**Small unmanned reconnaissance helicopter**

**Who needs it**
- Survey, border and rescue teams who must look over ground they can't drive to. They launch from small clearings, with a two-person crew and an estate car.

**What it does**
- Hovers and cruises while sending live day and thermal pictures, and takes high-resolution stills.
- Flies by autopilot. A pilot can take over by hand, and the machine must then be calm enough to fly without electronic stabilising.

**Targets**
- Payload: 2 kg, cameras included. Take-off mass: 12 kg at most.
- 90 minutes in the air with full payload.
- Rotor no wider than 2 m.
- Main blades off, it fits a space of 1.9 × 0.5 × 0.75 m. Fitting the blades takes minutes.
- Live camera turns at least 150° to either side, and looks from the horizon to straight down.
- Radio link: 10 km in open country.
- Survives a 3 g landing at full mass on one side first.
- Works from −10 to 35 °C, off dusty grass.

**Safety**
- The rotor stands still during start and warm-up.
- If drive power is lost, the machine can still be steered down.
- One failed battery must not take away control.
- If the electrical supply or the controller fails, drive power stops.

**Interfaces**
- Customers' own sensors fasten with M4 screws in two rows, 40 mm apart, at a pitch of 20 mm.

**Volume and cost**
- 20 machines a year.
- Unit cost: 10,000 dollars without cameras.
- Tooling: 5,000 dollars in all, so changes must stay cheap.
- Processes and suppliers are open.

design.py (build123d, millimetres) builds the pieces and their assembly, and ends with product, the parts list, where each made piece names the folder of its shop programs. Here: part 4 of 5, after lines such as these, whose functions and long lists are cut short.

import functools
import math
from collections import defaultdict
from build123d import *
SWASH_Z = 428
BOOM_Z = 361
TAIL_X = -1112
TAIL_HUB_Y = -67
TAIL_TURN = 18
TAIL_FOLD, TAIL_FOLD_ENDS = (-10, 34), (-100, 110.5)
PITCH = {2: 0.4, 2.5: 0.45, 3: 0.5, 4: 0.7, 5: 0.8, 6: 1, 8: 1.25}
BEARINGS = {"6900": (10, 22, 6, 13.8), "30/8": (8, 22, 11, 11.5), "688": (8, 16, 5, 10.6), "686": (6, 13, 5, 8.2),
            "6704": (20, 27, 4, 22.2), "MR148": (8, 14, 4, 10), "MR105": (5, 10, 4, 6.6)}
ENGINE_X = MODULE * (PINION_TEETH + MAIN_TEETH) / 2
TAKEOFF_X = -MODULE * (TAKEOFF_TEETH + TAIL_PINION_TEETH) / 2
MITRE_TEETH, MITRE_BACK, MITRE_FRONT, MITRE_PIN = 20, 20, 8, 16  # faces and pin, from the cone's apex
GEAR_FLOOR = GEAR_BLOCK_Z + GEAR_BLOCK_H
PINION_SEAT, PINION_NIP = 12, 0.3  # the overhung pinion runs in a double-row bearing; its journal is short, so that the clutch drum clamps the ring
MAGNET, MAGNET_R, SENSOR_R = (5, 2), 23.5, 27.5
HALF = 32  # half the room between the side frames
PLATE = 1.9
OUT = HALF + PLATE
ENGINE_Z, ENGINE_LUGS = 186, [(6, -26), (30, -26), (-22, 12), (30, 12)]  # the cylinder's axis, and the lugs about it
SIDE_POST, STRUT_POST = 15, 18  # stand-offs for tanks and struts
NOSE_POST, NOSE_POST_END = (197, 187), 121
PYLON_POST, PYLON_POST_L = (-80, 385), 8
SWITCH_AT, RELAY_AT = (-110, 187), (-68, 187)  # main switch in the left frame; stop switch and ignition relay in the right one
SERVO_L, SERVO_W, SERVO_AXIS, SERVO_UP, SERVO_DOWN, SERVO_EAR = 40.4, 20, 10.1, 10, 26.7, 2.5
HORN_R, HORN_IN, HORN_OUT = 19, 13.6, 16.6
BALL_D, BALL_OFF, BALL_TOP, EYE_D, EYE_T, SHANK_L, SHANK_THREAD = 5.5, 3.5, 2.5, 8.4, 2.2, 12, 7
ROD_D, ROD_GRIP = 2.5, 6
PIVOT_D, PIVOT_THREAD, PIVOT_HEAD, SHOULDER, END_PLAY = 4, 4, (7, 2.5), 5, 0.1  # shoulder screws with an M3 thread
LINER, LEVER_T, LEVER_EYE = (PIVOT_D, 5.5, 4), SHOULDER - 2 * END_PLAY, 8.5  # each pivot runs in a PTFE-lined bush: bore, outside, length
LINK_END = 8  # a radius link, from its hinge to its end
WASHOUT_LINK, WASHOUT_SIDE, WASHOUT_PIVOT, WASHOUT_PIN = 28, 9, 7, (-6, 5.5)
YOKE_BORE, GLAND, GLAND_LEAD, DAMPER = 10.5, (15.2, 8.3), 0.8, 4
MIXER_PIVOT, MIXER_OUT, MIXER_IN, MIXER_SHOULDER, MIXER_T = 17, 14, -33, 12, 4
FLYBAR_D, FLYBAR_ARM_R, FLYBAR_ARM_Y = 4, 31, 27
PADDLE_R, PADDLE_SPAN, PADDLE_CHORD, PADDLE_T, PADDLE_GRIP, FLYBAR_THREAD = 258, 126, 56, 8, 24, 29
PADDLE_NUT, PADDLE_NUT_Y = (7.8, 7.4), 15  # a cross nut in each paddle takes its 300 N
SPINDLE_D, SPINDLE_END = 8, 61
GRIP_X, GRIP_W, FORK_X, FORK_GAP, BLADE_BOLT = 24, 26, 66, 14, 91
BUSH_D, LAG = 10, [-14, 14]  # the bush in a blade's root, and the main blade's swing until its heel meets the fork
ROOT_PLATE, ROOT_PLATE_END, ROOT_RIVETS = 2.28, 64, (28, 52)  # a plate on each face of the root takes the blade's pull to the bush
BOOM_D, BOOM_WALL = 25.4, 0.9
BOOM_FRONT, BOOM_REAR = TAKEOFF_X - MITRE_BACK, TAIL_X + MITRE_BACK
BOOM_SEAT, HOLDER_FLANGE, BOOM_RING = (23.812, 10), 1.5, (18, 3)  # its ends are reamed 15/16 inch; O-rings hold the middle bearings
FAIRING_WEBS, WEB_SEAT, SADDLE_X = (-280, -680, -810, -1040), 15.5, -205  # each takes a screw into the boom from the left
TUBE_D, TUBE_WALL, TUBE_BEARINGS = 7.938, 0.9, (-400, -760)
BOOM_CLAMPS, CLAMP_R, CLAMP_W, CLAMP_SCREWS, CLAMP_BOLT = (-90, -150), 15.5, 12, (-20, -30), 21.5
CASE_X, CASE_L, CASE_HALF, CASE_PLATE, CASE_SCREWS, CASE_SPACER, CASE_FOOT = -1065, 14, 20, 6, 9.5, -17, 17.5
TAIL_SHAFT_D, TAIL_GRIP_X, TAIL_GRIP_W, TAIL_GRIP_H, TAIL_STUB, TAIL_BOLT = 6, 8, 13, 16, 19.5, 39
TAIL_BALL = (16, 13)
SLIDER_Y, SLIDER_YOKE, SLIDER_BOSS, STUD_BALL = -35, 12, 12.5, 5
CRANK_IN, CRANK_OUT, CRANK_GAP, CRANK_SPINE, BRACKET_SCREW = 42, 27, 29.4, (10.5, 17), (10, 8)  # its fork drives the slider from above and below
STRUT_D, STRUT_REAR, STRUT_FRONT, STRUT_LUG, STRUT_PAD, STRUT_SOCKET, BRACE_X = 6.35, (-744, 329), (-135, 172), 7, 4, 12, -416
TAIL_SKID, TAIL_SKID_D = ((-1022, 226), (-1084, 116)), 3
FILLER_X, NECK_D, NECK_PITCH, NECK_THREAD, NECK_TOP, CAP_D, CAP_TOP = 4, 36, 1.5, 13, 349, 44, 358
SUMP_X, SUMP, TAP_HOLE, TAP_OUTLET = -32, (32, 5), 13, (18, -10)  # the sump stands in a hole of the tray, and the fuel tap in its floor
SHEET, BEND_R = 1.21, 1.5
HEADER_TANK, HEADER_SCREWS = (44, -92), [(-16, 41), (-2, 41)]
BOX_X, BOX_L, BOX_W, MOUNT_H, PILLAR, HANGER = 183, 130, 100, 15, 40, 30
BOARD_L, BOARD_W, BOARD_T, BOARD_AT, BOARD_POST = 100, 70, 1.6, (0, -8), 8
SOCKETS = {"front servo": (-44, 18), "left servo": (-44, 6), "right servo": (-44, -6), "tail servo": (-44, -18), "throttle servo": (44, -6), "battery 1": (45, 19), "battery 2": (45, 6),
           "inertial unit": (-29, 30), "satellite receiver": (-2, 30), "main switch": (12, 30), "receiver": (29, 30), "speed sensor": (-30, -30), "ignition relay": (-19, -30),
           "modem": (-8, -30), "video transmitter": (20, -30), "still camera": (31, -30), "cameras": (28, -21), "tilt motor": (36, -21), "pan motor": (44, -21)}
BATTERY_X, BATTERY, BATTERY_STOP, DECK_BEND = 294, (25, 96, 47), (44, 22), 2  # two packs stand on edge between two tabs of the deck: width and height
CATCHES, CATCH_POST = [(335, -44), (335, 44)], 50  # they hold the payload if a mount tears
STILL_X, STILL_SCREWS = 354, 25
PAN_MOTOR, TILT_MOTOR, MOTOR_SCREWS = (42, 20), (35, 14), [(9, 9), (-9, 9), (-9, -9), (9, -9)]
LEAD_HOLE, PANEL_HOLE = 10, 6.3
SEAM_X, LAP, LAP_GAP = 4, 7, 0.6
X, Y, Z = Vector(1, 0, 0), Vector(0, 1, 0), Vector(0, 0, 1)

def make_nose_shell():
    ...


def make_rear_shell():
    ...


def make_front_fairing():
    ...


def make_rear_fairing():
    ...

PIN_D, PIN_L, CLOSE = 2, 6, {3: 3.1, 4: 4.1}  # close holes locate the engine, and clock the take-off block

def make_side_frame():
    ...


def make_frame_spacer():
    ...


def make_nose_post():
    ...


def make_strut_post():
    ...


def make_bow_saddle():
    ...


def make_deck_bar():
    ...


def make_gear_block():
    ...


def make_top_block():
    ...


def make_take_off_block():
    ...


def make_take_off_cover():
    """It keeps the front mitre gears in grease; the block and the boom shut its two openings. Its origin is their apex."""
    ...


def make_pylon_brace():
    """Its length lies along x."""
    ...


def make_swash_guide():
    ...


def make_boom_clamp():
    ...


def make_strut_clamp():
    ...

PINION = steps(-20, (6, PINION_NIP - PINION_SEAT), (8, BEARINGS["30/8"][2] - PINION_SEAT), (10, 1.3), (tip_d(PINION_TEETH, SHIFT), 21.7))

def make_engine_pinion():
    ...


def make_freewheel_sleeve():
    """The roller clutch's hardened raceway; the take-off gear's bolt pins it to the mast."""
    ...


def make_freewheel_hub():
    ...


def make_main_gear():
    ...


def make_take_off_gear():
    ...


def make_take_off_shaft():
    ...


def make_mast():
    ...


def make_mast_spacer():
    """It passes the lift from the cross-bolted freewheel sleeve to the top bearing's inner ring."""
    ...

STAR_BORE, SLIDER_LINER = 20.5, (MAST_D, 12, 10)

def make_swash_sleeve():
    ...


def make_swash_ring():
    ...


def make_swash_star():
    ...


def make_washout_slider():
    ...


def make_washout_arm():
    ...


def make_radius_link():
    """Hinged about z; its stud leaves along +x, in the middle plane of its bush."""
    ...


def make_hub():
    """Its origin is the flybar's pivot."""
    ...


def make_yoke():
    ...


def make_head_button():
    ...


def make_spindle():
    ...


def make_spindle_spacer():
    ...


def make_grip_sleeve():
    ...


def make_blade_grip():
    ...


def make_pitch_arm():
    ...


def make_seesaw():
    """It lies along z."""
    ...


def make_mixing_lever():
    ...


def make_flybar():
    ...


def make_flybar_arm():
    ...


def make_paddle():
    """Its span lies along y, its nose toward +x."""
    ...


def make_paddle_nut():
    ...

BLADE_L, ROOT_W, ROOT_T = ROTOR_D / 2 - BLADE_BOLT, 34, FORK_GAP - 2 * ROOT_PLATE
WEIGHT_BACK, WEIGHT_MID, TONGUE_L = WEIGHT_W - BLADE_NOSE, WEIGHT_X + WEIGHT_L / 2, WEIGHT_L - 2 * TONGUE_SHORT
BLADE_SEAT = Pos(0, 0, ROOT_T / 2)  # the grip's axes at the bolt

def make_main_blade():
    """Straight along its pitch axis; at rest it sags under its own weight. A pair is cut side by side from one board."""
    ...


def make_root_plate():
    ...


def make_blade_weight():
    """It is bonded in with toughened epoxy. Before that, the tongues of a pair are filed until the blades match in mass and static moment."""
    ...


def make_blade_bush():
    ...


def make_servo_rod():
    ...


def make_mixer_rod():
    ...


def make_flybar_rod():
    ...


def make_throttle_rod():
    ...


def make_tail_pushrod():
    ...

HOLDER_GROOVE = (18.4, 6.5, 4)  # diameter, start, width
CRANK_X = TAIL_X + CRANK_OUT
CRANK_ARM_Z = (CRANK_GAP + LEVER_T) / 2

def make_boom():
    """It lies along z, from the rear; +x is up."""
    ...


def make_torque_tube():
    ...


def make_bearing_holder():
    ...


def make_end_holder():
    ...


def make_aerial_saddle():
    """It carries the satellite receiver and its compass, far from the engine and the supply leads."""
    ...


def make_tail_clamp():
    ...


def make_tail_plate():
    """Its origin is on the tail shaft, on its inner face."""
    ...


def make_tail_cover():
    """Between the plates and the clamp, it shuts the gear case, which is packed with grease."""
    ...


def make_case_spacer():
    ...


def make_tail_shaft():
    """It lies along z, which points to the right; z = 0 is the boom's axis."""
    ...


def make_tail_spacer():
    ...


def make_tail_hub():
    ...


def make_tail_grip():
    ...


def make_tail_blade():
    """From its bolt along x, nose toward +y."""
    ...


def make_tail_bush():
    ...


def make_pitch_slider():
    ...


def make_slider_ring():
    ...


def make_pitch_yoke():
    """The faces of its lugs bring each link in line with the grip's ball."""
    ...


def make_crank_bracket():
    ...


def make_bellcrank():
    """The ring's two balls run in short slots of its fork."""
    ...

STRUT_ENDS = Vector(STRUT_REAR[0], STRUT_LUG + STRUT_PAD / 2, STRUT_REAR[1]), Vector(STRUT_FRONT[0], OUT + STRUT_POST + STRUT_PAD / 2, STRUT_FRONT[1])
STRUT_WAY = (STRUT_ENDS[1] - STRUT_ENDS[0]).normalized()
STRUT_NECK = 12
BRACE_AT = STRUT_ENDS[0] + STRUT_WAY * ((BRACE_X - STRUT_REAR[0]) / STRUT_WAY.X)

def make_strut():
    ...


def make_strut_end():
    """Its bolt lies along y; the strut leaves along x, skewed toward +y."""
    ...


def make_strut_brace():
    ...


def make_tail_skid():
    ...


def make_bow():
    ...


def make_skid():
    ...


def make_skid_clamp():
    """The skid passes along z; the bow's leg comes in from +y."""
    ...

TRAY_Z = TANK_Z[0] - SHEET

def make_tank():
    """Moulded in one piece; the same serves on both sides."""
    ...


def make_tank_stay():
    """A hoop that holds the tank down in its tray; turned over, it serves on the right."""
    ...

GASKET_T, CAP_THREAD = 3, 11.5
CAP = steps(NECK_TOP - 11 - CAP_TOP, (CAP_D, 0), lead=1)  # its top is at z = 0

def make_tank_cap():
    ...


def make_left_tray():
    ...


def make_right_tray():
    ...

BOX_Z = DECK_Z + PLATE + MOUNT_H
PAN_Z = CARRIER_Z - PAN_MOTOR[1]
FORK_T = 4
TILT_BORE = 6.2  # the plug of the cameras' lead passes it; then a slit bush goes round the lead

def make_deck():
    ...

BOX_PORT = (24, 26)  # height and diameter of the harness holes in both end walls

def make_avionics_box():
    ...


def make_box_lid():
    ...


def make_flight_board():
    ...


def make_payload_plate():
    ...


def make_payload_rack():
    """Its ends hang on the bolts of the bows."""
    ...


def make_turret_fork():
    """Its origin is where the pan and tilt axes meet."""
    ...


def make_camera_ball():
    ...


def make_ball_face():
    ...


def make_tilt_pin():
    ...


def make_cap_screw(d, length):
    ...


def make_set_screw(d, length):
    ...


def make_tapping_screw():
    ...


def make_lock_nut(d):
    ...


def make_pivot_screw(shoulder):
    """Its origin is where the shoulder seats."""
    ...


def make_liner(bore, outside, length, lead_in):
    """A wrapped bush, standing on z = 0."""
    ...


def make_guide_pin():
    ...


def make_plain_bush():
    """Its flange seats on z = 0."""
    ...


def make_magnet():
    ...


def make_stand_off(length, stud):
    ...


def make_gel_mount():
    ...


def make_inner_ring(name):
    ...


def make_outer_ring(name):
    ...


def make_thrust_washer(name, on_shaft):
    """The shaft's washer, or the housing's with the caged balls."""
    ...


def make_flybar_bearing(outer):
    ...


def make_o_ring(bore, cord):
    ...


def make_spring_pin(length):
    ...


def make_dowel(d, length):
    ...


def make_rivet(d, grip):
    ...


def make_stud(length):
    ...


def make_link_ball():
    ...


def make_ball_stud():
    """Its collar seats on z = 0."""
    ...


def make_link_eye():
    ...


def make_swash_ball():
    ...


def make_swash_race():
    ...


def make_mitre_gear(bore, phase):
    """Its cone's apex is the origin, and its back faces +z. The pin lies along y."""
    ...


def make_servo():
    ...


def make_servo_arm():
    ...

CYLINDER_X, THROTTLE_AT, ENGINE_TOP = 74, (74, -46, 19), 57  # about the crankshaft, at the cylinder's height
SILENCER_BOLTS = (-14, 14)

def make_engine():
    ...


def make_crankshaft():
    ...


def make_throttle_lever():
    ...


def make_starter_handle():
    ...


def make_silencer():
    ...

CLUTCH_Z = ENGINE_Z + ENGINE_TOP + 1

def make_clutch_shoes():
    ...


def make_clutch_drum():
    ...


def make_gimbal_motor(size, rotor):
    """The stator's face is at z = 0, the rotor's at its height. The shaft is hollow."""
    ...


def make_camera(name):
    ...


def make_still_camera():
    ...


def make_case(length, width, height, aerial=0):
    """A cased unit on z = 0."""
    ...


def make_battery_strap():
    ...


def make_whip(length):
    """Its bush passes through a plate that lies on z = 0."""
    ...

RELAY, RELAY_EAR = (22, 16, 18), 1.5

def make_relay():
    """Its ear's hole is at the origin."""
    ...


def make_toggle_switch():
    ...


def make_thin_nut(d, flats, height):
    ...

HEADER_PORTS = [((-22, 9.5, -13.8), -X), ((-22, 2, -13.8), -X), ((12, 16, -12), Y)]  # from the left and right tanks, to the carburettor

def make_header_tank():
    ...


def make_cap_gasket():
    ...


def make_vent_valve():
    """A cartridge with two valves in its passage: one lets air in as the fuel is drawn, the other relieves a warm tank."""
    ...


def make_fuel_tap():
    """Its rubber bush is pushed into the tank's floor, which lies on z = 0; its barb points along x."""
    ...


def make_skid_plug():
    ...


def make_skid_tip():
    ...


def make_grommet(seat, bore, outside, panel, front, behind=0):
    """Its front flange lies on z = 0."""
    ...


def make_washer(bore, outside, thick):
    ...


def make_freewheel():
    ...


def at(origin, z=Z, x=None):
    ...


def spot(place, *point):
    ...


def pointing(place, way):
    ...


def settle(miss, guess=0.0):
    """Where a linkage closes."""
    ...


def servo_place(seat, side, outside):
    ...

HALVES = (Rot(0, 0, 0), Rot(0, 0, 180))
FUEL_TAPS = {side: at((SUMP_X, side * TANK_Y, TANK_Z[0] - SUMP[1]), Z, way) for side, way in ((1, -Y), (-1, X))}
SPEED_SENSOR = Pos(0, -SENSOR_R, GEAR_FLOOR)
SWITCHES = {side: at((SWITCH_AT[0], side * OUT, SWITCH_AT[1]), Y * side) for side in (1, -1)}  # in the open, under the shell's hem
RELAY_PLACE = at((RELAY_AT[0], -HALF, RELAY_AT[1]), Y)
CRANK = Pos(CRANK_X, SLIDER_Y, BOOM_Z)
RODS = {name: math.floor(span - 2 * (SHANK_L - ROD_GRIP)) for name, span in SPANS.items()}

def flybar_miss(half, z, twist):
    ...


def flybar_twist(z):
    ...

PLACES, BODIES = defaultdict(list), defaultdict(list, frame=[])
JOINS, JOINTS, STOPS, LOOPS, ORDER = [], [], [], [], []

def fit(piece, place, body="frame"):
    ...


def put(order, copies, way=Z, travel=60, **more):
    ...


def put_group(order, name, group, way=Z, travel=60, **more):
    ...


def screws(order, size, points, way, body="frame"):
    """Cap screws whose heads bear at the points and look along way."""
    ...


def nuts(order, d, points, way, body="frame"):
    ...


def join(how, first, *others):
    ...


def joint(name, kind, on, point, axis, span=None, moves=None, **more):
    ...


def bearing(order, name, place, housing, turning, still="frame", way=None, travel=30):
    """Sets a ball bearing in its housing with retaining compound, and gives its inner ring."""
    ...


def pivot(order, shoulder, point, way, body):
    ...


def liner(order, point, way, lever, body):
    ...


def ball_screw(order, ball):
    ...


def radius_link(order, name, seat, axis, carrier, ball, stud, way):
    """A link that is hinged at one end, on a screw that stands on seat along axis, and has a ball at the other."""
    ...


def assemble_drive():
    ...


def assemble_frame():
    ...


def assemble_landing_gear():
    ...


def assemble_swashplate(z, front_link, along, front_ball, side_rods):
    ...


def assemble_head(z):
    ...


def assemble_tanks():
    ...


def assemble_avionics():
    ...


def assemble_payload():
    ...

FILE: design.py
def assemble_boom(clamps):
    group, axis = [], lambda x, way=X: at((x, 0, BOOM_Z), way, Z)
    tube = put(group, fit("Torque tube", axis(TAIL_X + MITRE_FRONT), "torque tube"))
    rings = []
    for x, way in zip(TUBE_BEARINGS, (-X, X)):
        unit = []
        holder = put(unit, fit("Bearing holder", axis(x, way)))
        rings.append(put(unit, fit("Boom ring", axis(x, way) * Pos(0, 0, HOLDER_GROOVE[1] + HOLDER_GROOVE[2] / 2)), way, 10))
        join("glue", tube, bearing(unit, "688", axis(x, way), holder, "torque tube", way=-way, travel=10))
        put_group(group, f"tube bearing at {x}", unit, -way, 380)
    unit = []
    boom = put(unit, fit("Boom", axis(BOOM_REAR)))
    put_group(unit, "torque tube", group, -X, 1050)
    join("press", boom, *rings)
    for x, apex, way in ((BOOM_FRONT, TAKEOFF_X, -X), (BOOM_REAR, TAIL_X, X)):  # the pinned gears keep these holders in the boom's ends
        group = []
        join("glue", tube, bearing(group, "688", axis(x, way), put(group, fit("End holder", axis(x, way))), "torque tube", way=-way, travel=10))
        put_group(unit, f"tube bearing at {x:.0f}", group, -way, 30)
        mitre = put(unit, fit("Mitre gear 8", axis(apex, way), "torque tube"), -way, 20)
        join("press", put(unit, fit("Spring pin 16", at(spot(axis(apex, way), 0, 0, MITRE_PIN), Y), "torque tube"), Y, 20), mitre, tube)
    put_group(ORDER, "boom", unit, -X, 140)
    screws(ORDER, "M3x10", [(BOOM_CLAMPS[1], 0, BOOM_Z + CLAMP_SCREWS[0])], -Z)
    screws(ORDER, "M3x14", [(x, STRUT_LUG, BOOM_Z + CLAMP_BOLT) for x in BOOM_CLAMPS], Y)
    join("clamp", boom, *clamps)
    joint("torque tube", "hinge", "frame", (TAKEOFF_X, 0, BOOM_Z), -X)
    group, saddle = [], Pos(SADDLE_X, 0, BOOM_Z)
    join("glue", put(group, fit("Aerial saddle", saddle)), put(group, fit("Satellite receiver", saddle * Pos(0, 0, BOOM_D / 2 + 2.5)), Z, 10))
    put_group(ORDER, "satellite receiver", group, -X, 930)
    put(ORDER, fit("Front fairing", Pos()), -X, 880)
    join("clamp", boom, put(ORDER, fit("Strut clamp", at((STRUT_REAR[0], 0, BOOM_Z), X, Y)), -X, 380))
    group = []
    rear = put(group, fit("Rear fairing", Pos()))
    root, tip = (Vector(x, 0, z) for x, z in TAIL_SKID)
    wire = put(group, fit("Tail skid", at(root, tip - root)), tip - root, 30)
    join("glue", wire, rear)
    join("glue", wire, put(group, fit("Skid tip", at(tip, tip - root)), tip - root, 15))
    put_group(ORDER, "rear fairing", group, -X, 330)
    put(ORDER, [fit("Tapping screw", at((x, WEB_SEAT, BOOM_Z), Y)) for x in (SADDLE_X, *FAIRING_WEBS)], Y, 30)

    group, level = [], Vector(STRUT_WAY.X, 0, STRUT_WAY.Z).normalized()
    brace = put(group, fit("Strut brace", at((BRACE_AT.X, 0, BRACE_AT.Z), level, Y.cross(level))))
    for side in (1, -1):
        rear_eye, front_eye, way = (Vector(p.X, side * p.Y, p.Z) for p in (*STRUT_ENDS, STRUT_WAY))
        strut = put(group, fit("Strut", at(rear_eye + way * (STRUT_NECK + 0.5), way)), way, 340)
        join("glue", strut, brace, *(put(group, fit("Strut end", at(eye, level.cross(Y * side), level * s)), -way * s, 20) for eye, s in ((rear_eye, 1), (front_eye, -1))))
    put_group(ORDER, "struts", group, -Z, 40)
    screws(ORDER, "M3x30", [(STRUT_REAR[0], STRUT_LUG + STRUT_PAD, STRUT_REAR[1])], Y)
    nuts(ORDER, 3, [(STRUT_REAR[0], -STRUT_LUG - STRUT_PAD, STRUT_REAR[1])], -Y)
    for side in (1, -1):
        put(ORDER, fit("Strut post", at((STRUT_FRONT[0], side * OUT, STRUT_FRONT[1]), Y * side)), -Z, 30)
        screws(ORDER, "M3x30", [(STRUT_FRONT[0], side * (OUT + STRUT_POST + STRUT_PAD), STRUT_FRONT[1])], Y * side)
    return boom


def assemble_tail(boom, pushrod, rear_link, aft, far):
    put(ORDER, pushrod, aft, RODS["Tail pushrod"])
    join("clamp", boom, put(ORDER, fit("Tail clamp", at((CASE_X, 0, BOOM_Z), X, Y)), -X, 60))
    screws(ORDER, "M3x8", [(CASE_X, 0, BOOM_Z - CASE_FOOT)], -Z)
    screws(ORDER, "M3x14", [(CASE_X, STRUT_LUG, BOOM_Z + CLAMP_BOLT)], Y)
    rotor, group = at((TAIL_X, 0, BOOM_Z), -Y, X) * Rot(0, 0, TAIL_TURN), []
    shaft = put(group, fit("Tail shaft", rotor, "tail rotor"))
    mitre = put(group, fit("Mitre gear 6", rotor, "tail rotor"), -Y, 70)
    join("press", put(group, fit("Spring pin 16", rotor * at((0, 0, MITRE_PIN), Y), "tail rotor"), pointing(rotor, Y), 20), mitre, shaft)
    put(group, fit("Tail spacer", rotor, "tail rotor"), Y, 40)
    put_group(ORDER, "tail shaft", group, -X - Y, 30)
    for side in (1, -1):
        group, place = [], at((TAIL_X, side * CASE_HALF, BOOM_Z), Y * side, X)
        plate = put(group, fit("Tail plate", place))
        bearing(group, "686", place, plate, "tail rotor", way=-Y * side, travel=10)
        if side > 0:
            put(group, fit("Case spacer", at((TAIL_X + CASE_SPACER, -CASE_HALF, BOOM_Z), Y)), -Y, 10)
            put(group, fit("Tail cover", at((TAIL_X, 0, BOOM_Z), Y, X)), -Y, 45)
        put_group(ORDER, f"tail plate {side}", group, Y * side, 60)
        face = side * (CASE_HALF + CASE_PLATE)
        screws(ORDER, "M3x12", [(CASE_X, face, BOOM_Z + CASE_SCREWS), (CASE_X, face, BOOM_Z - CASE_SCREWS), (TAIL_X + CASE_SPACER, face, BOOM_Z)], Y * side)
    put(ORDER, fit("Crank bracket", CRANK), -Y, 15)
    screws(ORDER, "M3x10", [(CRANK_X + BRACKET_SCREW[0], face - 4, BOOM_Z + side * BRACKET_SCREW[1]) for side in (1, -1)], -Y)
    group = []
    crank = put(group, fit("Bellcrank", CRANK, "bellcrank"))
    for way in (Z, -Z):
        liner(group, CRANK.position + way * CRANK_ARM_Z, way, crank, "bellcrank")
    put_group(ORDER, "bellcrank", group, -Y, 70)
    for way in (Z, -Z):
        pivot(ORDER, SHOULDER, CRANK.position + way * (CRANK_GAP / 2 - END_PLAY), way, "frame")

    group, unit, slider = [], [], rotor * Pos(0, 0, -SLIDER_Y)
    sleeve = put(group, fit("Pitch slider", slider, "tail slider"))
    collar = put(unit, fit("Slider ring", at(slider.position, -Y, X), "slider ring"))
    join("glue", sleeve, bearing(unit, "MR148", slider * Pos(0, 0, -2), collar, "tail slider", "slider ring", travel=10))
    put_group(group, "slider ring", unit, -Y, 25)
    join("glue", sleeve, put(group, fit("Pitch yoke", slider * Pos(0, 0, SLIDER_YOKE), "tail slider"), -Y, 15))
    put_group(ORDER, "pitch slider", group, -Y, 50)
    for way in (Z, -Z):
        put(ORDER, fit("Ball stud", at(slider.position + way * SLIDER_BOSS, way), "slider ring"), way, 15)
    put(ORDER, rear_link, aft, 15)
    ball_screw(ORDER, far)
    joint("tail rotor", "hinge", "frame", (TAIL_X, TAIL_HUB_Y, BOOM_Z), -Y)
    joint("tail slider", "turn-slide", "tail rotor", slider.position, -Y)
    joint("slider ring", "hinge", "tail slider", slider.position, -Y)
    joint("bellcrank", "hinge", "frame", CRANK.position, Z)
    LOOPS.extend({"between": ["bellcrank", "slider ring"], "type": "slot", "at": tuple(slider.position + way * CRANK_ARM_Z), "axis": (0, 0, 1), "along": (1, 0, 0)} for way in (Z, -Z))

    group, centre = [], rotor * Pos(0, 0, -TAIL_HUB_Y)
    hub = put(group, fit("Tail hub", centre, "tail rotor"))
    for k, half in enumerate(HALVES, 1):
        grip, unit, body = centre * half, [], f"tail grip {k}"
        out = pointing(grip, X)
        bearing(unit, "MR105", grip * at((TAIL_GRIP_X, 0, 0), X), put(unit, fit("Tail grip", grip, body)), "tail rotor", body, -out, 10)
        put_group(group, body, unit, out, 20)
        thrust = grip * at((TAIL_STUB - 4, 0, 0), X)
        put(group, [fit("Thrust bearing 5 housing", thrust, body), fit("Thrust bearing 5 shaft", thrust, "tail rotor")], out, 35)
        put(group, fit("Washer M3", grip * at((TAIL_STUB, 0, 0), X), "tail rotor"), out, 30)
        screws(group, "M3x6", [spot(grip, TAIL_STUB + 0.5, 0, 0)], out, "tail rotor")
        joint(body, "hinge", "tail rotor", grip.position, -out)
    put_group(ORDER, "tail hub", group, -Y, 20)
    join("press", put(ORDER, fit("Spring pin 12", centre * at((0, 0, 0), Y), "tail rotor"), pointing(centre, Y), 20), hub, shaft)
    for k, (half, fold) in enumerate(zip(HALVES, TAIL_FOLD), 1):
        grip, body = centre * half, f"tail grip {k}"
        ball = (spot(grip, *TAIL_BALL, 0), pointing(grip, -X), body)
        radius_link(ORDER, f"tail link {k}", spot(grip, TAIL_BALL[0], TAIL_BALL[1] - SHOULDER / 2, -LINK_END - SHANK_L), pointing(grip, Y), "tail slider", ball, 10, pointing(grip, Y))
        ball_screw(ORDER, ball)
        unit, bolt = [], grip * Pos(TAIL_BOLT, 0, 0) * Rot(0, 0, fold)
        blade = put(unit, fit("Tail blade", bolt, f"tail blade {k}"))
        bush = put(unit, fit("Tail bush", bolt, f"tail blade {k}"), -Y, 10)
        join("glue", blade, bush)
        put_group(ORDER, f"tail blade {k}", unit, pointing(grip, X), 25)
        screws(ORDER, "M3x22", [spot(grip, TAIL_BOLT, 0, TAIL_GRIP_H / 2)], -Y, body)
        nuts(ORDER, 3, [spot(grip, TAIL_BOLT, 0, -TAIL_GRIP_H / 2)], Y, body)
        joint(f"tail blade {k}", "hinge", body, spot(grip, TAIL_BOLT, 0, 0), -Y, [end - fold for end in TAIL_FOLD_ENDS], holds_by=[blade, f"Tail grip-{k}"])


def assemble():
    assemble_drive()
    clamps, servo_rods, pushrod = assemble_frame()
    assemble_landing_gear()
    slider_z = settle(lambda z: flybar_miss(HALVES[1], z, flybar_twist(z)), SWASH_Z + WASHOUT_LINK)
    assemble_swashplate(slider_z, *servo_rods)
    grips = assemble_head(slider_z)
    assemble_tanks()
    assemble_avionics()
    assemble_payload()
    assemble_tail(assemble_boom(clamps), *pushrod)
    put(ORDER, fit("Rear shell", Pos()), path=[(-430, 0, 0), (0, 0, 250)])  # back to where the fairing is slim, then up
    put(ORDER, fit("Nose shell", Pos()), path=[(LAP + 1, 0, -0.4), (400, 0, 0)])
    for side in (1, -1):
        screws(ORDER, "M3x12", [(PYLON_POST[0], side * (OUT + PYLON_POST_L + 7), PYLON_POST[1])], Y * side)
        screws(ORDER, "M3x16", [(NOSE_POST[0], side * (NOSE_POST_END + 10), NOSE_POST[1])], Y * side)
    for k, grip in enumerate(grips, 1):
        group, up, bolt = [], pointing(grip, Z), grip * Pos(BLADE_BOLT, 0, 0)
        blade = put(group, fit("Main blade", bolt * BLADE_SEAT.inverse(), f"blade lag {k}"))
        plates = [put(group, fit("Root plate", bolt * at(Z * side * ROOT_T / 2, Z * side), f"blade lag {k}"), up * side, 10) for side in (1, -1)]
        bush = put(group, fit("Blade bush", bolt, f"blade lag {k}"), up, 20)
        put(group, [fit("Rivet", bolt * Pos(x, 0, FORK_GAP / 2), f"blade lag {k}") for x in ROOT_RIVETS], up, 20)
        weight = bolt * BLADE_SEAT.inverse() * Pos(WEIGHT_MID, 0, 0)
        join("glue", blade, *plates, bush, put(group, fit("Blade weight", weight, f"blade lag {k}"), pointing(grip, -Y), 15))
        put_group(ORDER, f"blade {k}", group, pointing(grip, X), 50)
        joint(f"blade lag {k}", "hinge", f"blade {k}", bolt.position, up, LAG, holds_by=[plates[0], f"Blade grip-{k}"])
        screws(ORDER, "M5x35", [spot(grip, BLADE_BOLT, 0, GRIP_W / 2)], up, f"blade {k}")
        nuts(ORDER, 5, [spot(grip, BLADE_BOLT, 0, -GRIP_W / 2)], -up, f"blade {k}")


def copies(name, piece):
    return [place * piece for place in PLACES[name]]


if __name__ == "__main__":
    assemble()
    assembly = Compound(children=[
        *copies("Engine", make_engine()),  # Engine
        *copies("Crankshaft", make_crankshaft()),  # Crankshaft
        *copies("Throttle lever", make_throttle_lever()),  # Throttle lever
        *copies("Starter handle", make_starter_handle()),  # Starter handle
        *copies("Clutch shoes", make_clutch_shoes()),  # Clutch shoes
        *copies("Clutch drum", make_clutch_drum()),  # Clutch drum
        *copies("Gear block", make_gear_block()),  # Gear block
        *copies("Pinion bearing inner", make_inner_ring("30/8")),  # Pinion bearing inner
        *copies("Pinion bearing outer", make_outer_ring("30/8")),  # Pinion bearing outer
        *copies("Bearing 6900 inner", make_inner_ring("6900")),  # Bearing 6900 inner
        *copies("Bearing 6900 outer", make_outer_ring("6900")),  # Bearing 6900 outer
        *copies("Bearing 686 inner", make_inner_ring("686")),  # Bearing 686 inner
        *copies("Bearing 686 outer", make_outer_ring("686")),  # Bearing 686 outer
        *copies("Speed sensor", make_case(14, 8, 3)),  # Speed sensor
        *copies("Engine pinion", make_engine_pinion()),  # Engine pinion
        *copies("Freewheel sleeve", make_freewheel_sleeve()),  # Freewheel sleeve
        *copies("Main gear", make_main_gear()),  # Main gear
        *copies("Magnet", make_magnet()),  # Magnet
        *copies("Freewheel hub", make_freewheel_hub()),  # Freewheel hub
        *copies("Freewheel", make_freewheel()),  # Freewheel
        *copies("Screw M3x12", make_cap_screw(3, 12)),  # Screw M3x12
        *copies("Take-off gear", make_take_off_gear()),  # Take-off gear
        *copies("Mast", make_mast()),  # Mast
        *copies("Screw M3x30", make_cap_screw(3, 30)),  # Screw M3x30
        *copies("Lock nut M3", make_lock_nut(3)),  # Lock nut M3
        *copies("Take-off shaft", make_take_off_shaft()),  # Take-off shaft
        *copies("Take-off block", make_take_off_block()),  # Take-off block
        *copies("Mitre gear 6", make_mitre_gear(6, 0)),  # Mitre gear 6
        *copies("Spring pin 16", make_spring_pin(16)),  # Spring pin 16
        *copies("Take-off cover", make_take_off_cover()),  # Take-off cover
        *copies("Mast spacer", make_mast_spacer()),  # Mast spacer
        *copies("Side frame", make_side_frame()),  # Side frame
        *copies("Nose post", make_nose_post()),  # Nose post
        *copies("Screw M4x10", make_cap_screw(4, 10)),  # Screw M4x10
        *copies("Servo", make_servo()),  # Servo
        *copies("Screw M3x10", make_cap_screw(3, 10)),  # Screw M3x10
        *copies("Servo arm", make_servo_arm()),  # Servo arm
        *copies("Link ball", make_link_ball()),  # Link ball
        *copies("Link eye", make_link_eye()),  # Link eye
        *copies("Servo rod", make_servo_rod()),  # Servo rod
        *copies("Screw M2x10", make_cap_screw(2, 10)),  # Screw M2x10
        *copies("Top block", make_top_block()),  # Top block
        *copies("Bow saddle", make_bow_saddle()),  # Bow saddle
        *copies("Deck bar", make_deck_bar()),  # Deck bar
        *copies("Frame spacer", make_frame_spacer()),  # Frame spacer
        *copies("Boom clamp", make_boom_clamp()),  # Boom clamp
        *copies("Pylon brace", make_pylon_brace()),  # Pylon brace
        *copies("Spring pin 6", make_spring_pin(PIN_L)),  # Spring pin 6
        *copies("Screw M3x8", make_cap_screw(3, 8)),  # Screw M3x8
        *copies("Side post", make_stand_off(SIDE_POST, 6)),  # Side post
        *copies("Short post", make_stand_off(BOARD_POST, 6)),  # Short post
        *copies("Tail pushrod", make_tail_pushrod()),  # Tail pushrod
        *copies("Silencer", make_silencer()),  # Silencer
        *copies("Screw M5x50", make_cap_screw(5, 50)),  # Screw M5x50
        *copies("Throttle rod", make_throttle_rod()),  # Throttle rod
        *copies("Bow", make_bow()),  # Bow
        *copies("Payload rack", make_payload_rack()),  # Payload rack
        *copies("Skid clamp", make_skid_clamp()),  # Skid clamp
        *copies("Set screw M3x3", make_set_screw(3, 3)),  # Set screw M3x3
        *copies("Skid", make_skid()),  # Skid
        *copies("Skid plug", make_skid_plug()),  # Skid plug
        *copies("Washout slider", make_washout_slider()),  # Washout slider
        *copies("Washout arm", make_washout_arm()),  # Washout arm
        *copies("Slider bush", make_liner(*SLIDER_LINER, 0.6)),  # Slider bush
        *copies("Pivot bush", make_liner(*LINER, 0.5)),  # Pivot bush
        *copies("Pivot screw 5", make_pivot_screw(SHOULDER)),  # Pivot screw 5
        *copies("Stud M2.5x18", make_stud(18)),  # Stud M2.5x18
        *copies("Radius link", make_radius_link()),  # Radius link
        *copies("Swash ring", make_swash_ring()),  # Swash ring
        *copies("Bearing 6704 inner", make_inner_ring("6704")),  # Bearing 6704 inner
        *copies("Bearing 6704 outer", make_outer_ring("6704")),  # Bearing 6704 outer
        *copies("Swash sleeve", make_swash_sleeve()),  # Swash sleeve
        *copies("Swash star", make_swash_star()),  # Swash star
        *copies("Swash race", make_swash_race()),  # Swash race
        *copies("Swash ball", make_swash_ball()),  # Swash ball
        *copies("Guide pin", make_guide_pin()),  # Guide pin
        *copies("Plain bush", make_plain_bush()),  # Plain bush
        *copies("Swash guide", make_swash_guide()),  # Swash guide
        *copies("Hub", make_hub()),  # Hub
        *copies("Washout pin", make_dowel(2, 40)),  # Washout pin
        *copies("Seesaw", make_seesaw()),  # Seesaw
        *copies("Flybar bearing outer", make_flybar_bearing(True)),  # Flybar bearing outer
        *copies("Flybar bearing inner", make_flybar_bearing(False)),  # Flybar bearing inner
        *copies("Flybar", make_flybar()),  # Flybar
        *copies("Yoke dowel", make_dowel(3, 8)),  # Yoke dowel
        *copies("Yoke", make_yoke()),  # Yoke
        *copies("Head button", make_head_button()),  # Head button
        *copies("Screw M4x35", make_cap_screw(4, 35)),  # Screw M4x35
        *copies("Spindle", make_spindle()),  # Spindle
        *copies("Mixing lever", make_mixing_lever()),  # Mixing lever
        *copies("Pivot screw 12", make_pivot_screw(MIXER_SHOULDER)),  # Pivot screw 12
        *copies("Screw M3x16", make_cap_screw(3, 16)),  # Screw M3x16
        *copies("Damper ring", make_o_ring(SPINDLE_D, DAMPER)),  # Damper ring
        *copies("Spindle spacer", make_spindle_spacer()),  # Spindle spacer
        *copies("Blade grip", make_blade_grip()),  # Blade grip
        *copies("Bearing 688 inner", make_inner_ring("688")),  # Bearing 688 inner
        *copies("Bearing 688 outer", make_outer_ring("688")),  # Bearing 688 outer
        *copies("Grip sleeve", make_grip_sleeve()),  # Grip sleeve
        *copies("Pitch arm", make_pitch_arm()),  # Pitch arm
        *copies("Thrust bearing 8 housing", make_thrust_washer("F8-16M", False)),  # Thrust bearing 8 housing
        *copies("Thrust bearing 8 shaft", make_thrust_washer("F8-16M", True)),  # Thrust bearing 8 shaft
        *copies("Washer M5", make_washer(5.3, 10, 1)),  # Washer M5
        *copies("Screw M5x12", make_cap_screw(5, 12)),  # Screw M5x12
        *copies("Pitch link", make_stud(RODS["Pitch link"])),  # Pitch link
        *copies("Screw M4x22", make_cap_screw(4, 22)),  # Screw M4x22
        *copies("Lock nut M4", make_lock_nut(4)),  # Lock nut M4
        *copies("Mixer rod", make_mixer_rod()),  # Mixer rod
        *copies("Flybar arm", make_flybar_arm()),  # Flybar arm
        *copies("Flybar rod", make_flybar_rod()),  # Flybar rod
        *copies("Jam nut", make_thin_nut(4, 7, 2)),  # Jam nut
        *copies("Paddle", make_paddle()),  # Paddle
        *copies("Paddle nut", make_paddle_nut()),  # Paddle nut
        *copies("Left tray", make_left_tray()),  # Left tray
        *copies("Tank", make_tank()),  # Tank
        *copies("Tank stay", make_tank_stay()),  # Tank stay
        *copies("Fuel tap", make_fuel_tap()),  # Fuel tap
        *copies("Vent valve", make_vent_valve()),  # Vent valve
        *copies("Cap gasket", make_cap_gasket()),  # Cap gasket
        *copies("Tank cap", make_tank_cap()),  # Tank cap
        *copies("Right tray", make_right_tray()),  # Right tray
        *copies("Header tank", make_header_tank()),  # Header tank
        *copies("Deck", make_deck()),  # Deck
        *copies("Gel mount", make_gel_mount()),  # Gel mount
        *copies("Screw M3x6", make_cap_screw(3, 6)),  # Screw M3x6
        *copies("Avionics box", make_avionics_box()),  # Avionics box
        *copies("Edge grommet", make_grommet(BOX_PORT[1], 24.4, 29, SHEET, 0.8, 0.8)),  # Edge grommet
        *copies("Inertial unit", make_case(36, 18, 12)),  # Inertial unit
        *copies("Receiver", make_case(40, 18, 12, 30)),  # Receiver
        *copies("Flight board", make_flight_board()),  # Flight board
        *copies("Pillar", make_stand_off(PILLAR, 0)),  # Pillar
        *copies("Box lid", make_box_lid()),  # Box lid
        *copies("Switch", make_toggle_switch()),  # Switch
        *copies("Stop switch", make_toggle_switch()),  # Stop switch
        *copies("Ignition relay", make_relay()),  # Ignition relay
        *copies("Modem aerial", make_whip(85)),  # Modem aerial
        *copies("Video aerial", make_whip(60)),  # Video aerial
        *copies("Switch nut", make_thin_nut(6, 8, 1.6)),  # Switch nut
        *copies("Modem", make_case(46, 30, 12)),  # Modem
        *copies("Satellite receiver", make_case(30, 30, 10)),  # Satellite receiver
        *copies("Video transmitter", make_case(30, 24, 10)),  # Video transmitter
        *copies("Battery", make_case(*BATTERY)),  # Battery
        *copies("Battery strap", make_battery_strap()),  # Battery strap
        *copies("Hanger", make_stand_off(HANGER, 0)),  # Hanger
        *copies("Payload plate", make_payload_plate()),  # Payload plate
        *copies("Cable bush", make_grommet(LEAD_HOLE, 7, 12.4, PLATE, 1.2)),  # Cable bush
        *copies("Catch post", make_stand_off(CATCH_POST, 0)),  # Catch post
        *copies("Still camera", make_still_camera()),  # Still camera
        *copies("Pan stator", make_gimbal_motor(PAN_MOTOR, False)),  # Pan stator
        *copies("Pan rotor", make_gimbal_motor(PAN_MOTOR, True)),  # Pan rotor
        *copies("Turret fork", make_turret_fork()),  # Turret fork
        *copies("Camera ball", make_camera_ball()),  # Camera ball
        *copies("Tilt stator", make_gimbal_motor(TILT_MOTOR, False)),  # Tilt stator
        *copies("Tilt rotor", make_gimbal_motor(TILT_MOTOR, True)),  # Tilt rotor
        *copies("Ball face", make_ball_face()),  # Ball face
        *copies("Video camera", make_camera("video")),  # Video camera
        *copies("Thermal camera", make_camera("thermal")),  # Thermal camera
        *copies("Tapping screw", make_tapping_screw()),  # Tapping screw
        *copies("Tilt pin", make_tilt_pin()),  # Tilt pin
        *copies("Slit cable bush", make_grommet(TILT_BORE, 4.5, 9, FORK_T + 7, 1)),  # Slit cable bush
        *copies("Catch washer", make_washer(3.2, 12, 1)),  # Catch washer
        *copies("Torque tube", make_torque_tube()),  # Torque tube
        *copies("Bearing holder", make_bearing_holder()),  # Bearing holder
        *copies("Boom ring", make_o_ring(*BOOM_RING)),  # Boom ring
        *copies("End holder", make_end_holder()),  # End holder
        *copies("Aerial saddle", make_aerial_saddle()),  # Aerial saddle
        *copies("Mitre gear 8", make_mitre_gear(8, 180 / MITRE_TEETH)),  # Mitre gear 8
        *copies("Boom", make_boom()),  # Boom
        *copies("Screw M3x14", make_cap_screw(3, 14)),  # Screw M3x14
        *copies("Front fairing", make_front_fairing()),  # Front fairing
        *copies("Strut clamp", make_strut_clamp()),  # Strut clamp
        *copies("Rear fairing", make_rear_fairing()),  # Rear fairing
        *copies("Tail skid", make_tail_skid()),  # Tail skid
        *copies("Skid tip", make_skid_tip()),  # Skid tip
        *copies("Strut brace", make_strut_brace()),  # Strut brace
        *copies("Strut", make_strut()),  # Strut
        *copies("Strut end", make_strut_end()),  # Strut end
        *copies("Strut post", make_strut_post()),  # Strut post
        *copies("Tail clamp", make_tail_clamp()),  # Tail clamp
        *copies("Tail shaft", make_tail_shaft()),  # Tail shaft
        *copies("Tail spacer", make_tail_spacer()),  # Tail spacer
        *copies("Tail plate", make_tail_plate()),  # Tail plate
        *copies("Case spacer", make_case_spacer()),  # Case spacer
        *copies("Tail cover", make_tail_cover()),  # Tail cover
        *copies("Crank bracket", make_crank_bracket()),  # Crank bracket
        *copies("Pitch slider", make_pitch_slider()),  # Pitch slider
        *copies("Slider ring", make_slider_ring()),  # Slider ring
        *copies("Bearing MR148 inner", make_inner_ring("MR148")),  # Bearing MR148 inner
        *copies("Bearing MR148 outer", make_outer_ring("MR148")),  # Bearing MR148 outer
        *copies("Pitch yoke", make_pitch_yoke()),  # Pitch yoke
        *copies("Bellcrank", make_bellcrank()),  # Bellcrank
        *copies("Ball stud", make_ball_stud()),  # Ball stud
        *copies("Stud M2.5x10", make_stud(10)),  # Stud M2.5x10
        *copies("Tail hub", make_tail_hub()),  # Tail hub
        *copies("Tail grip", make_tail_grip()),  # Tail grip
        *copies("Bearing MR105 inner", make_inner_ring("MR105")),  # Bearing MR105 inner
        *copies("Bearing MR105 outer", make_outer_ring("MR105")),  # Bearing MR105 outer
        *copies("Thrust bearing 5 housing", make_thrust_washer("F5-10M", False)),  # Thrust bearing 5 housing
        *copies("Thrust bearing 5 shaft", make_thrust_washer("F5-10M", True)),  # Thrust bearing 5 shaft
        *copies("Washer M3", make_washer(3.2, 7, 0.5)),  # Washer M3
        *copies("Spring pin 12", make_spring_pin(12)),  # Spring pin 12
        *copies("Tail blade", make_tail_blade()),  # Tail blade
        *copies("Tail bush", make_tail_bush()),  # Tail bush
        *copies("Screw M3x22", make_cap_screw(3, 22)),  # Screw M3x22
        *copies("Rear shell", make_rear_shell()),  # Rear shell
        *copies("Nose shell", make_nose_shell()),  # Nose shell
        *copies("Main blade", make_main_blade()),  # Main blade
        *copies("Root plate", make_root_plate()),  # Root plate
        *copies("Rivet", make_rivet(3, FORK_GAP)),  # Rivet
        *copies("Blade bush", make_blade_bush()),  # Blade bush
        *copies("Blade weight", make_blade_weight()),  # Blade weight
        *copies("Screw M5x35", make_cap_screw(5, 35)),  # Screw M5x35
        *copies("Lock nut M5", make_lock_nut(5)),  # Lock nut M5
    ])

    def made(material, finish, *names, **more):
        return {name: {"folder": name.lower().replace(" ", "_").replace("-", "_"), "material": material, "finish": finish, **more} for name in names}


    def bought(name, material, finish, grams, *threads, **more):
        return {"bought": name, "material": material, "finish": finish, "grams": grams, **({"threads": list(threads)} if threads else {}), **more}


    def thread(male, d, start, way, length, pitch=None):
        return {"male": male, "d": d, "pitch": pitch or PITCH[d], "from": tuple(Vector(start)), "to": tuple(Vector(start) + Vector(way) * length)}


    ALLOY, STEEL, NYLON, SPRING_WIRE = "aluminium 6061-T6", "alloy steel 42CrMo4", "PA12", "stainless spring steel 301"
    WHITE, BLACK, BEIGE = "#e9e6df paint", "black anodised", "#cdc59c plastic"
    ENGINE = "single-cylinder two-stroke petrol engine 26 cc, 1.9 kW at 12000 rpm, magneto, fan, pull starter"
    CLUTCH = "centrifugal clutch 54 mm with drum"
    PINION_BEARING = "sealed double-row angular-contact ball bearing 30/8-2RS, 8 x 22 x 11"
    SERVO = "digital servo 7.4 V, metal gears, 2 N m, with 19 mm arm"
    LINK = "ball link M2.5 with 5.5 mm ball"
    SWASH_BEARING = "swashplate ball for a 10 mm mast, with its lined race 17 x 5"
    PAN, TILT = "brushless gimbal motor 42 mm 7.4 V, 0.3 N m, hollow shaft, encoder and driver", "brushless gimbal motor 35 mm 7.4 V, 0.2 N m, hollow shaft, encoder and driver"

    PIECES = {
        **made(NYLON, WHITE, "Nose shell", "Rear shell", "Front fairing", "Rear fairing", "Tail blade"),
        **made("spruce", "#f4f4f0 paint", "Main blade"),
        **made("HDPE", BEIGE, "Tank", threads=[thread(True, NECK_D, (FILLER_X, 0, NECK_TOP), -Z, NECK_THREAD, NECK_PITCH)]),
        **made(STEEL, "steel", "Engine pinion", threads=[thread(True, 6, (0, 0, PINION[0][1]), Z, 6.7)]),
        **made("acetal (POM)", "#ddd8bc plastic", "Tank cap", threads=[thread(False, NECK_D, (0, 0, CAP[0][1]), Z, CAP_THREAD, NECK_PITCH)]),
        **made(NYLON, "black plastic", "Paddle", "Take-off cover", "Tail cover", "Aerial saddle", "Tank stay"),
        **made(ALLOY, "#f4f4f0 paint", "Root plate"),
        **made(ALLOY, "aluminium", "Paddle nut", threads=[thread(False, FLYBAR_D, -Y * PADDLE_NUT[0] / 2, Y, PADDLE_NUT[0])]),
        **made(SPRING_WIRE, "stainless steel", "Flybar", threads=[thread(True, FLYBAR_D, Z * s * (PADDLE_R + PADDLE_GRIP), -Z * s, FLYBAR_THREAD) for s in (1, -1)]),
        **made(NYLON, "dark grey plastic", "Turret fork", "Camera ball", "Ball face"),
        **made("acetal (POM)", "white plastic", "Main gear", "Take-off gear"),
        **made("aluminium 5052-H32", BLACK, "Deck", "Payload rack"),
        **made(ALLOY, BLACK, "Side frame", "Payload plate", "Yoke", "Head button", "Pitch arm", "Swash guide", "Washout arm", "Radius link", "Strut", "Tail grip",
               "Slider ring", "Pitch yoke", "Bellcrank", "Tail clamp"),
        **made("aluminium 7075-T6", BLACK, "Blade grip"),
        **made("aluminium 7075-T6", "aluminium", "Hub", "Freewheel hub"),
        **made(ALLOY, "aluminium", "Frame spacer", "Nose post", "Bow saddle", "Deck bar", "Gear block", "Top block", "Take-off block", "Washout slider", "Boom clamp", "Strut clamp",
               "Pylon brace", "Mast spacer", "End holder", "Swash sleeve", "Swash ring", "Swash star", "Grip sleeve", "Seesaw", "Mixing lever", "Flybar arm", "Boom", "Torque tube",
               "Bearing holder", "Tail plate", "Case spacer", "Crank bracket", "Strut end", "Strut brace", "Skid clamp", "Tilt pin", "Strut post", "Tail bush", "Bow", "Skid"),
        **made("aluminium 5052-H32", "aluminium", "Left tray", "Right tray", "Avionics box", "Box lid"),
        **made(STEEL, "steel", "Take-off shaft", "Mast", "Spindle", "Tail shaft", "Tail hub"),
        **made("stainless steel 304", "stainless steel", "Servo rod", "Mixer rod", "Flybar rod", "Throttle rod", "Tail pushrod"),
        **made("case-hardening steel 16MnCr5", "steel", "Freewheel sleeve"),
        **made(SPRING_WIRE, "black paint", "Tail skid"),
        **made("brass C360", "brass", "Spindle spacer", "Blade bush", "Pitch slider", "Tail spacer"),
        **made("brass C360", "#f4f4f0 paint", "Blade weight"),
        **made("FR4", "green", "Flight board"),
        "Engine": bought(ENGINE, "aluminium", "grey paint", 1490, *(thread(False, 4, (x, s * HALF, z), -Y * s, 10) for x, z in ENGINE_LUGS for s in (1, -1)),
                         *(thread(False, 5, (CYLINDER_X + x, 37, 0), -Y, 12) for x in SILENCER_BOLTS)),
        "Crankshaft": bought(ENGINE, "steel", "steel", 60, thread(True, 8, (0, 0, ENGINE_TOP + 1), Z, 9)),
        "Throttle lever": bought(ENGINE, "steel", "zinc steel", 5, thread(False, 2, (0, -HORN_R, 0.5), Z, 4)),
        "Starter handle": bought(ENGINE, "PA6", "black plastic", 12),
        "Silencer": bought("silencer for a 26 cc two-stroke engine", "aluminium", "aluminium", 170),
        "Clutch shoes": bought(CLUTCH, "steel", "steel", 95, thread(False, 8, (0, 0, 0), Z, 11)),

        "Clutch drum": bought(CLUTCH, "steel", "blackened steel", 60, thread(False, 6, (0, 0, GEAR_FLOOR - PINION_SEAT - CLUTCH_Z), -Z, 11)),
        "Pinion bearing inner": bought(PINION_BEARING, "steel", "steel", 4),
        "Pinion bearing outer": bought(PINION_BEARING, "steel", "steel", 16),
        "Freewheel": bought("one-way roller clutch with bearings HFL1426, 14 x 20 x 26, 17 N m", "steel", "steel", 28),
        "Magnet": {"bought": "MAGNET 5x2"},
        "Mitre gear 6": bought("case-hardened mitre gear module 1, 20 teeth, bore 6", "steel", "blackened steel", 16),
        "Mitre gear 8": bought("case-hardened mitre gear module 1, 20 teeth, bore 8", "steel", "blackened steel", 14),
        "Servo": bought(SERVO, "PA6-GF30", "black plastic", 58),
        "Servo arm": bought(SERVO, "aluminium", "#b01818 paint", 4, thread(False, 2, (HORN_R, 0, HORN_IN), Z, HORN_OUT - HORN_IN)),
        "Link ball": bought(LINK, "steel", "chrome", 0.5),
        "Link eye": bought(LINK, "PA6", "black plastic", 0.3, thread(False, ROD_D, (SHANK_L, 0, 0), -X, SHANK_THREAD)),
        "Swash ball": bought(SWASH_BEARING, "steel", "chrome", 5),
        "Swash race": bought(SWASH_BEARING, "steel", "steel", 3),
        "Guide pin": bought("swashplate anti-rotation pin M2, 3 x 15", "steel", "steel", 1, thread(True, 2, (0, 0, 0), -Z, 10)),
        **{name: bought("wrapped composite bush {} x {} x {}".format(*size), "mild steel strip with sintered bronze and PTFE lining", "tin-plated steel", grams)
           for name, size, grams in (("Pivot bush", LINER, 0.34), ("Slider bush", SLIDER_LINER, 2.6))},
        "Plain bush": bought("flanged plain bush 3 x 4.5 x 10", "acetal (POM)", "#e3d9a8 plastic", 0.15),
        "Flybar bearing inner": bought("flanged ball bearing MF74, 4 x 7, wide inner ring", "steel", "steel", 0.2),
        "Flybar bearing outer": bought("flanged ball bearing MF74, 4 x 7, wide inner ring", "steel", "steel", 0.3),
        "Cap gasket": bought("flat gasket 26 x 34.5 x 3.5, NBR", "rubber NBR", "black rubber", 1.7),
        "Vent valve": bought("two-way tank vent valve 6 mm, push-in, FKM, opens at 10 mbar inward and 50 mbar outward", "rubber FKM", "black rubber", 0.7),
        "Fuel tap": bought("petrol tap with strainer and push-in NBR bush for a 13 mm hole, 5 mm barb", "acetal (POM)", "black plastic", 7),
        "Damper ring": {"bought": f"ORING {SPINDLE_D}x{DAMPER}"},  # NBR, 90 Shore A
        "Yoke dowel": {"bought": "ISO2338 3x8"},
        "Rivet": {"bought": f"RIVET 3x{FORK_GAP}", "material": "aluminium", "finish": "#f4f4f0 paint"},
        "Boom ring": {"bought": "ORING {}x{}".format(*BOOM_RING)},
        "Ball stud": bought("ball stud M2.5 x 4, 5 mm ball", "steel", "chrome", 0.8, thread(True, 2.5, (0, 0, 0), -Z, 4)),
        "Washout pin": {"bought": "ISO2338 2x40"},
        "Pitch link": {"bought": f"ROD M2.5x{RODS['Pitch link']}"},
        "Washer M3": {"bought": "ISO7089 M3"},
        "Washer M5": {"bought": "ISO7089 M5"},
        "Catch washer": bought("large washer 3.2 x 12 x 1", "steel", "zinc steel", 0.8),
        "Jam nut": {"bought": "ISO4035 M4"},
        "Tapping screw": {"bought": "TAPPING 2.9x9.5"},
        "Side post": bought(f"hexagon stand-off M3 x {SIDE_POST}, male and female", "steel", "zinc steel", 3, thread(True, 3, (0, 0, 0), -Z, 6), thread(False, 3, (0, 0, SIDE_POST), -Z, 7)),
        "Short post": bought(f"hexagon stand-off M3 x {BOARD_POST}, male and female", "steel", "zinc steel", 1.5, thread(True, 3, (0, 0, 0), -Z, 6), thread(False, 3, (0, 0, BOARD_POST), -Z, 7)),
        **{name: bought(f"hexagon stand-off M3 x {length}, female", "aluminium", "aluminium", length / 16, thread(False, 3, (0, 0, 0), Z, 8), thread(False, 3, (0, 0, length), -Z, 8))
           for name, length in (("Pillar", PILLAR), ("Hanger", HANGER), ("Catch post", CATCH_POST))},
        "Gel mount": bought("silicone gel vibration mount 15 x 15 M3, stud and tapped hole", "steel", "#3a5f9a plastic", 5, thread(False, 3, (0, 0, 0), Z, 6), thread(True, 3, (0, 0, MOUNT_H), Z, 7)),
        "Pan stator": bought(PAN, "aluminium", BLACK, 55, *(thread(False, 3, (u, v, 0), Z, 5.5) for u, v in MOTOR_SCREWS)),
        "Pan rotor": bought(PAN, "aluminium", BLACK, 40, *(thread(False, 3, (u, v, PAN_MOTOR[1]), -Z, 5.5) for u, v in MOTOR_SCREWS)),
        "Tilt stator": bought(TILT, "aluminium", BLACK, 32, *(thread(False, 3, (u, v, 0), Z, 5.5) for u, v in MOTOR_SCREWS)),
        "Tilt rotor": bought(TILT, "aluminium", BLACK, 24, *(thread(False, 3, (u, v, TILT_MOTOR[1]), -Z, 5.5) for u, v in MOTOR_SCREWS)),
        "Video camera": bought("colour video camera module, 550 lines, 5 V, lens 24 x 18 degrees", "aluminium", "black plastic", 45),
        "Thermal camera": bought("thermal camera core 320 x 240, 5 V, lens 24 x 18 degrees", "aluminium", "black plastic", 70),
        "Still camera": bought("still camera 10 megapixel, 5 V", "ABS", "black plastic", 190, *(thread(False, 3, (0, s * STILL_SCREWS, 0), -Z, 8) for s in (1, -1))),
        "Battery": bought("lithium polymer pack 7.4 V 5000 mAh, hard case 96 x 47 x 25, with protection and thermistor", "lithium polymer", "#23408e plastic", 225),
        "Battery strap": bought("hook-and-loop strap 16 mm", "fabric", "black", 4, flexible=True),
        "Inertial unit": bought("inertial unit with barometer, 5 V", "ABS", "#d8641c plastic", 25),
        "Receiver": bought("2.4 GHz manual control receiver with aerial, 5 V", "ABS", "black plastic", 14),
        "Modem": bought("900 MHz telemetry modem, 7.4 V", "aluminium", BLACK, 35),
        **{name: bought(f"{band} panel whip aerial with lead, bush M6", "TPE", "black rubber", grams, thread(True, 6, (0, 0, 0), Z, PLATE + 5, 0.75))
           for name, band, grams in (("Modem aerial", "900 MHz", 10), ("Video aerial", "1.2 GHz", 8))},
        "Satellite receiver": bought("GPS and GLONASS receiver with patch aerial and compass, 5 V", "ABS", "black plastic", 25),
        "Video transmitter": bought("digital video transmitter, 7.4 V", "aluminium", "#b01818 paint", 27),
        "Speed sensor": bought("Hall speed sensor 5 V", "ABS", "black plastic", 3),
        **{name: bought(f"two-pole toggle switch 250 V, 3 A, bush M6, {colour} lever", "PA6", finish, 5, thread(True, 6, (0, 0, 0), Z, 5, 0.75))
           for name, colour, finish in (("Switch", "black", "black plastic"), ("Stop switch", "red", "#b01818 plastic"))},
        "Ignition relay": bought("sealed relay with mounting ear, coil 5 V 70 mA, normally closed contact 400 V, 4 kV from the coil", "PBT-GF30", "black plastic", 14),
        "Switch nut": bought("panel nut M6 x 0.75", "brass", "chrome", 0.4, thread(False, 6, (0, 0, 0), Z, 1.6, 0.75)),
        "Header tank": bought("header tank 25 ml with felt filter", "HDPE", "#8c8450 plastic", 20),
        "Skid plug": bought("round tube plug 12.7 mm", "PVC", "black plastic", 1),
        "Edge grommet": bought("edge protection strip for 1.2 mm sheet, closed to a ring", "rubber NBR", "black rubber", 0.5),
        "Cable bush": bought("flanged cable bush 7 x 10", "PVC", "black plastic", 0.2),
        "Slit cable bush": bought("slit cable bush 4.5 x 6.2 x 11, flanged, push-in", "PA6", "black plastic", 0.2),
        "Skid tip": bought("rod end cap 3 mm", "PVC", "black plastic", 0.2),
    }
    for name in PLACES:
        kind, _, size = name.rpartition(" ")
        if kind in ("Screw", "Set screw", "Lock nut", "Stud"):
            PIECES[name] = {"bought": {"Screw": "ISO4762", "Set screw": "ISO4026", "Lock nut": "ISO10511", "Stud": "ROD"}[kind] + " " + size}
        elif kind == "Pivot screw":
            PIECES[name] = bought(f"shoulder screw {PIVOT_D} x {size}, M3", "steel", "steel", 0.9 + int(size) / 10, thread(True, 3, (0, 0, 0), -Z, PIVOT_THREAD))
        elif kind == "Spring pin":
            PIECES[name] = bought(f"spring pin ISO 8752 2 x {size}", "spring steel", "blackened steel", round(int(size) / 70, 2))
        elif kind.startswith("Bearing ") and kind[8:] in BEARINGS:
            bore, outside, width, inner = BEARINGS[kind[8:]]
            PIECES[name] = {"bought": f"BEARING {kind[8:]}"} if kind[8:] in ("6900", "688", "686") else \
                bought(f"ball bearing {kind[8:]}, {bore} x {outside} x {width}", "steel", "steel", round(((inner ** 2 - bore ** 2) if size == "inner" else 0.75 * (outside ** 2 - inner ** 2)) * width / 165, 2))
        elif kind.startswith("Thrust bearing"):
            PIECES[name] = bought("thrust ball bearing " + ("F8-16M" if "8" in kind else "F5-10M"), "steel", "steel", (1.4 if "8" in kind else 0.4) * (1 if size == "shaft" else 2))


    def cable(d, finish, *corners):
        """A run that bends round its corners at 3.5 diameters. A corner is (x, y, z), or (body, x, y, z) if it isn't on the frame."""
        run = [(p[0], Vector(p[1:])) if isinstance(p[0], str) else ("frame", Vector(p)) for p in corners]
        ways = [(b - a).normalized() for (_, a), (_, b) in zip(run, run[1:])]
        through = [(*run[0], ways[0])]
        for (body, corner), before, after in zip(run[1:], ways, ways[1:]):
            half, radius = math.radians(before.get_angle(after)) / 2, 3.5 * d
            crown = corner + (after - before).normalized() * radius * (1 / math.cos(half) - 1)
            through += [(body, corner - before * radius * math.tan(half), before), (body, crown, (before + after).normalized()), (body, corner + after * radius * math.tan(half), after)]
        return {"d": d, "finish": finish, "through": [[body, tuple(point), tuple(way)] for body, point, way in through + [(*run[-1], ways[-1])]]}


    def socket(name, z):
        """The last corners of a lead: over its socket at height z, and down into it."""
        x, y = BOX_X + BOARD_AT[0] + SOCKETS[name][0], BOARD_AT[1] + SOCKETS[name][1]
        return (x, y, z), (x, y, BOX_Z + SHEET + BOARD_POST + BOARD_T)


    def inlet(name, end, y, rise):
        """A lead's way through the box's front (1) or rear (-1) port to its socket."""
        z = BOX_Z + BOX_PORT[0] + rise
        return *((BOX_X + end * (BOX_L / 2 + run), y, z) for run in (11, -5)), *socket(name, z)


    def along_frame(side, z, rear):
        """Forward on the outside of a frame, under the gears, and up in front of the pylon."""
        return [(x, side * (OUT + 5), height) for x, height in ((rear, z), (104, z), (104, z + 27))]


    def servo_outlet(seat, side, outside, short_end):
        """Where a lead leaves its servo, and a corner 16 further on."""
        place, x = servo_place(seat, side, outside), SERVO_AXIS if short_end else SERVO_AXIS - SERVO_L
        return [tuple(spot(place, x + math.copysign(run, x), 0, -22)) for run in (0, 16)]


    def header_port(k, run):
        """The last corners of a fuel line."""
        start, way = HEADER_PORTS[k]
        return [tuple(Vector(*HEADER_TANK, TRAY_Z) + Vector(start) + way * (7 + length)) for length in (run, 0)]


    def tap_outlet(side, run):
        return tuple(spot(FUEL_TAPS[side], TAP_OUTLET[0] + run, 0, TAP_OUTLET[1]))


    # Supply rails
    #   7.4 V, 13 A peak and 4.3 A in the mean: two packs, each through its own 15 A fuse and ideal diode, so that either flies the machine; together they last 1.9 hours.
    #     A transistor switches the rail; the main switch only holds it off, so a broken lead leaves it on
    #     branches, each on its own fuse: five servos (3 A; 2 A each at stall), avionics converter, camera converter, gimbal motors, modem, video transmitter
    #   5 V, 3 A: the avionics converter; inertial unit, receiver, and on further fuses the relay's coil, satellite receiver and speed sensor
    #   5 V, 3 A: the camera converter; video, thermal and still cameras
    #   3.3 V, 0.3 A: the board's linear regulator; the controller
    # Drives, sensors and switches, each on the socket of its name
    #   three swashplate servos, tail servo, throttle servo: own drivers and potentiometers; a timer output and a three-core lead each
    #   pan and tilt motors: own drivers and encoders; supply and serial line in a lead each, the tilt motor's through the hollow pan shaft
    #   video and thermal cameras: one lead with a signal line for each, on through the hollow tilt pin; the board's video switch passes one to the transmitter
    #   engine: own magneto, whose two-core lead stays off the board. The stop switch shorts it, and so does the ignition relay unless the controller holds its contact open
    #   speed sensor: timer input; inertial unit and compass: I2C; satellite receiver and modem: serial ports; receiver: pulse input; still camera: shutter output
    LEAD, WIRE, FUEL = "black rubber", "#b01818 rubber", "#b9a93c rubber"
    PAN_UNDER, PAN_OUTLET, PACK_Z = PAN_Z - FORK_T - 2.5, (-X).rotate(Axis.Z, -25), BOX_Z + BOX_PORT[0]
    CABLES = [  # their plugs, ties and hose clips are left out
        cable(2.5, LEAD, servo_outlet("side", 1, True, True)[0], (6, 11.9, 322), (28, -11, 322), (76, -11, 322), *inlet("left servo", -1, 0, 2)),
        cable(2.5, LEAD, *servo_outlet("side", -1, True, True), (28, -16, 322), (76, -16, 322), *inlet("right servo", -1, -4, 2)),
        cable(2.5, LEAD, *servo_outlet("front", 1, False, True), (19, 48, 341), (100, 40, 341), (100, 12, 318), *inlet("front servo", -1, 4, 2)),
        cable(2.5, LEAD, *servo_outlet("tail", -1, False, False), *along_frame(-1, 258, -120), *inlet("tail servo", -1, -8, -1)),
        cable(2.5, LEAD, servo_outlet("throttle", -1, True, False)[0], (259, -11.9, 236), *inlet("throttle servo", 1, -4, -3)),
        cable(1.6, LEAD, *(tuple(spot(SPEED_SENSOR, -run, 0, 1.5)) for run in (7, 14)), (-14, -SENSOR_R, 252), *along_frame(-1, 252, -14), *inlet("speed sensor", -1, -4, -3)),
        cable(1.6, LEAD, *(tuple(spot(RELAY_PLACE, -16, run, 9)) for run in (-RELAY[1] / 2, -55)), (-84, -OUT - 5, 242), *along_frame(-1, 255, -66), *inlet("ignition relay", -1, -1, -3)),
        cable(1.6, LEAD, *(tuple(spot(SWITCHES[1], 0, 0, -run)) for run in (17, 26)), (SWITCH_AT[0], 8, 242), (SWITCH_AT[0], OUT + 5, 242), *along_frame(1, 255, -90), *inlet("main switch", -1, 3, -3)),
        cable(2, LEAD, (SADDLE_X + 15, 10, 381), (-180, 10, 381), (-170, 22, 370), (-170, 22, 295), (-130, 22, 295), (-110, OUT + 5, 285), *along_frame(1, 258, -100),
              *inlet("satellite receiver", -1, 8, -1)),
        cable(3, WIRE, (ENGINE_X - 50, 0, 224), (-40, 0, 224), *(tuple(spot(RELAY_PLACE, -10, 0, RELAY[2] + run)) for run in (20, 0))),
        cable(2.5, WIRE, *(tuple(spot(RELAY_PLACE, -20, 0, RELAY[2] + run)) for run in (0, 12)), *(tuple(spot(SWITCHES[-1], 0, 0, -run)) for run in (32, 17))),
        cable(4, LEAD, (ENGINE_X + 116, 0, 224), (198, 2, 224), (192, 2, ENGINE_Z + 7.7)),  # to the spark plug
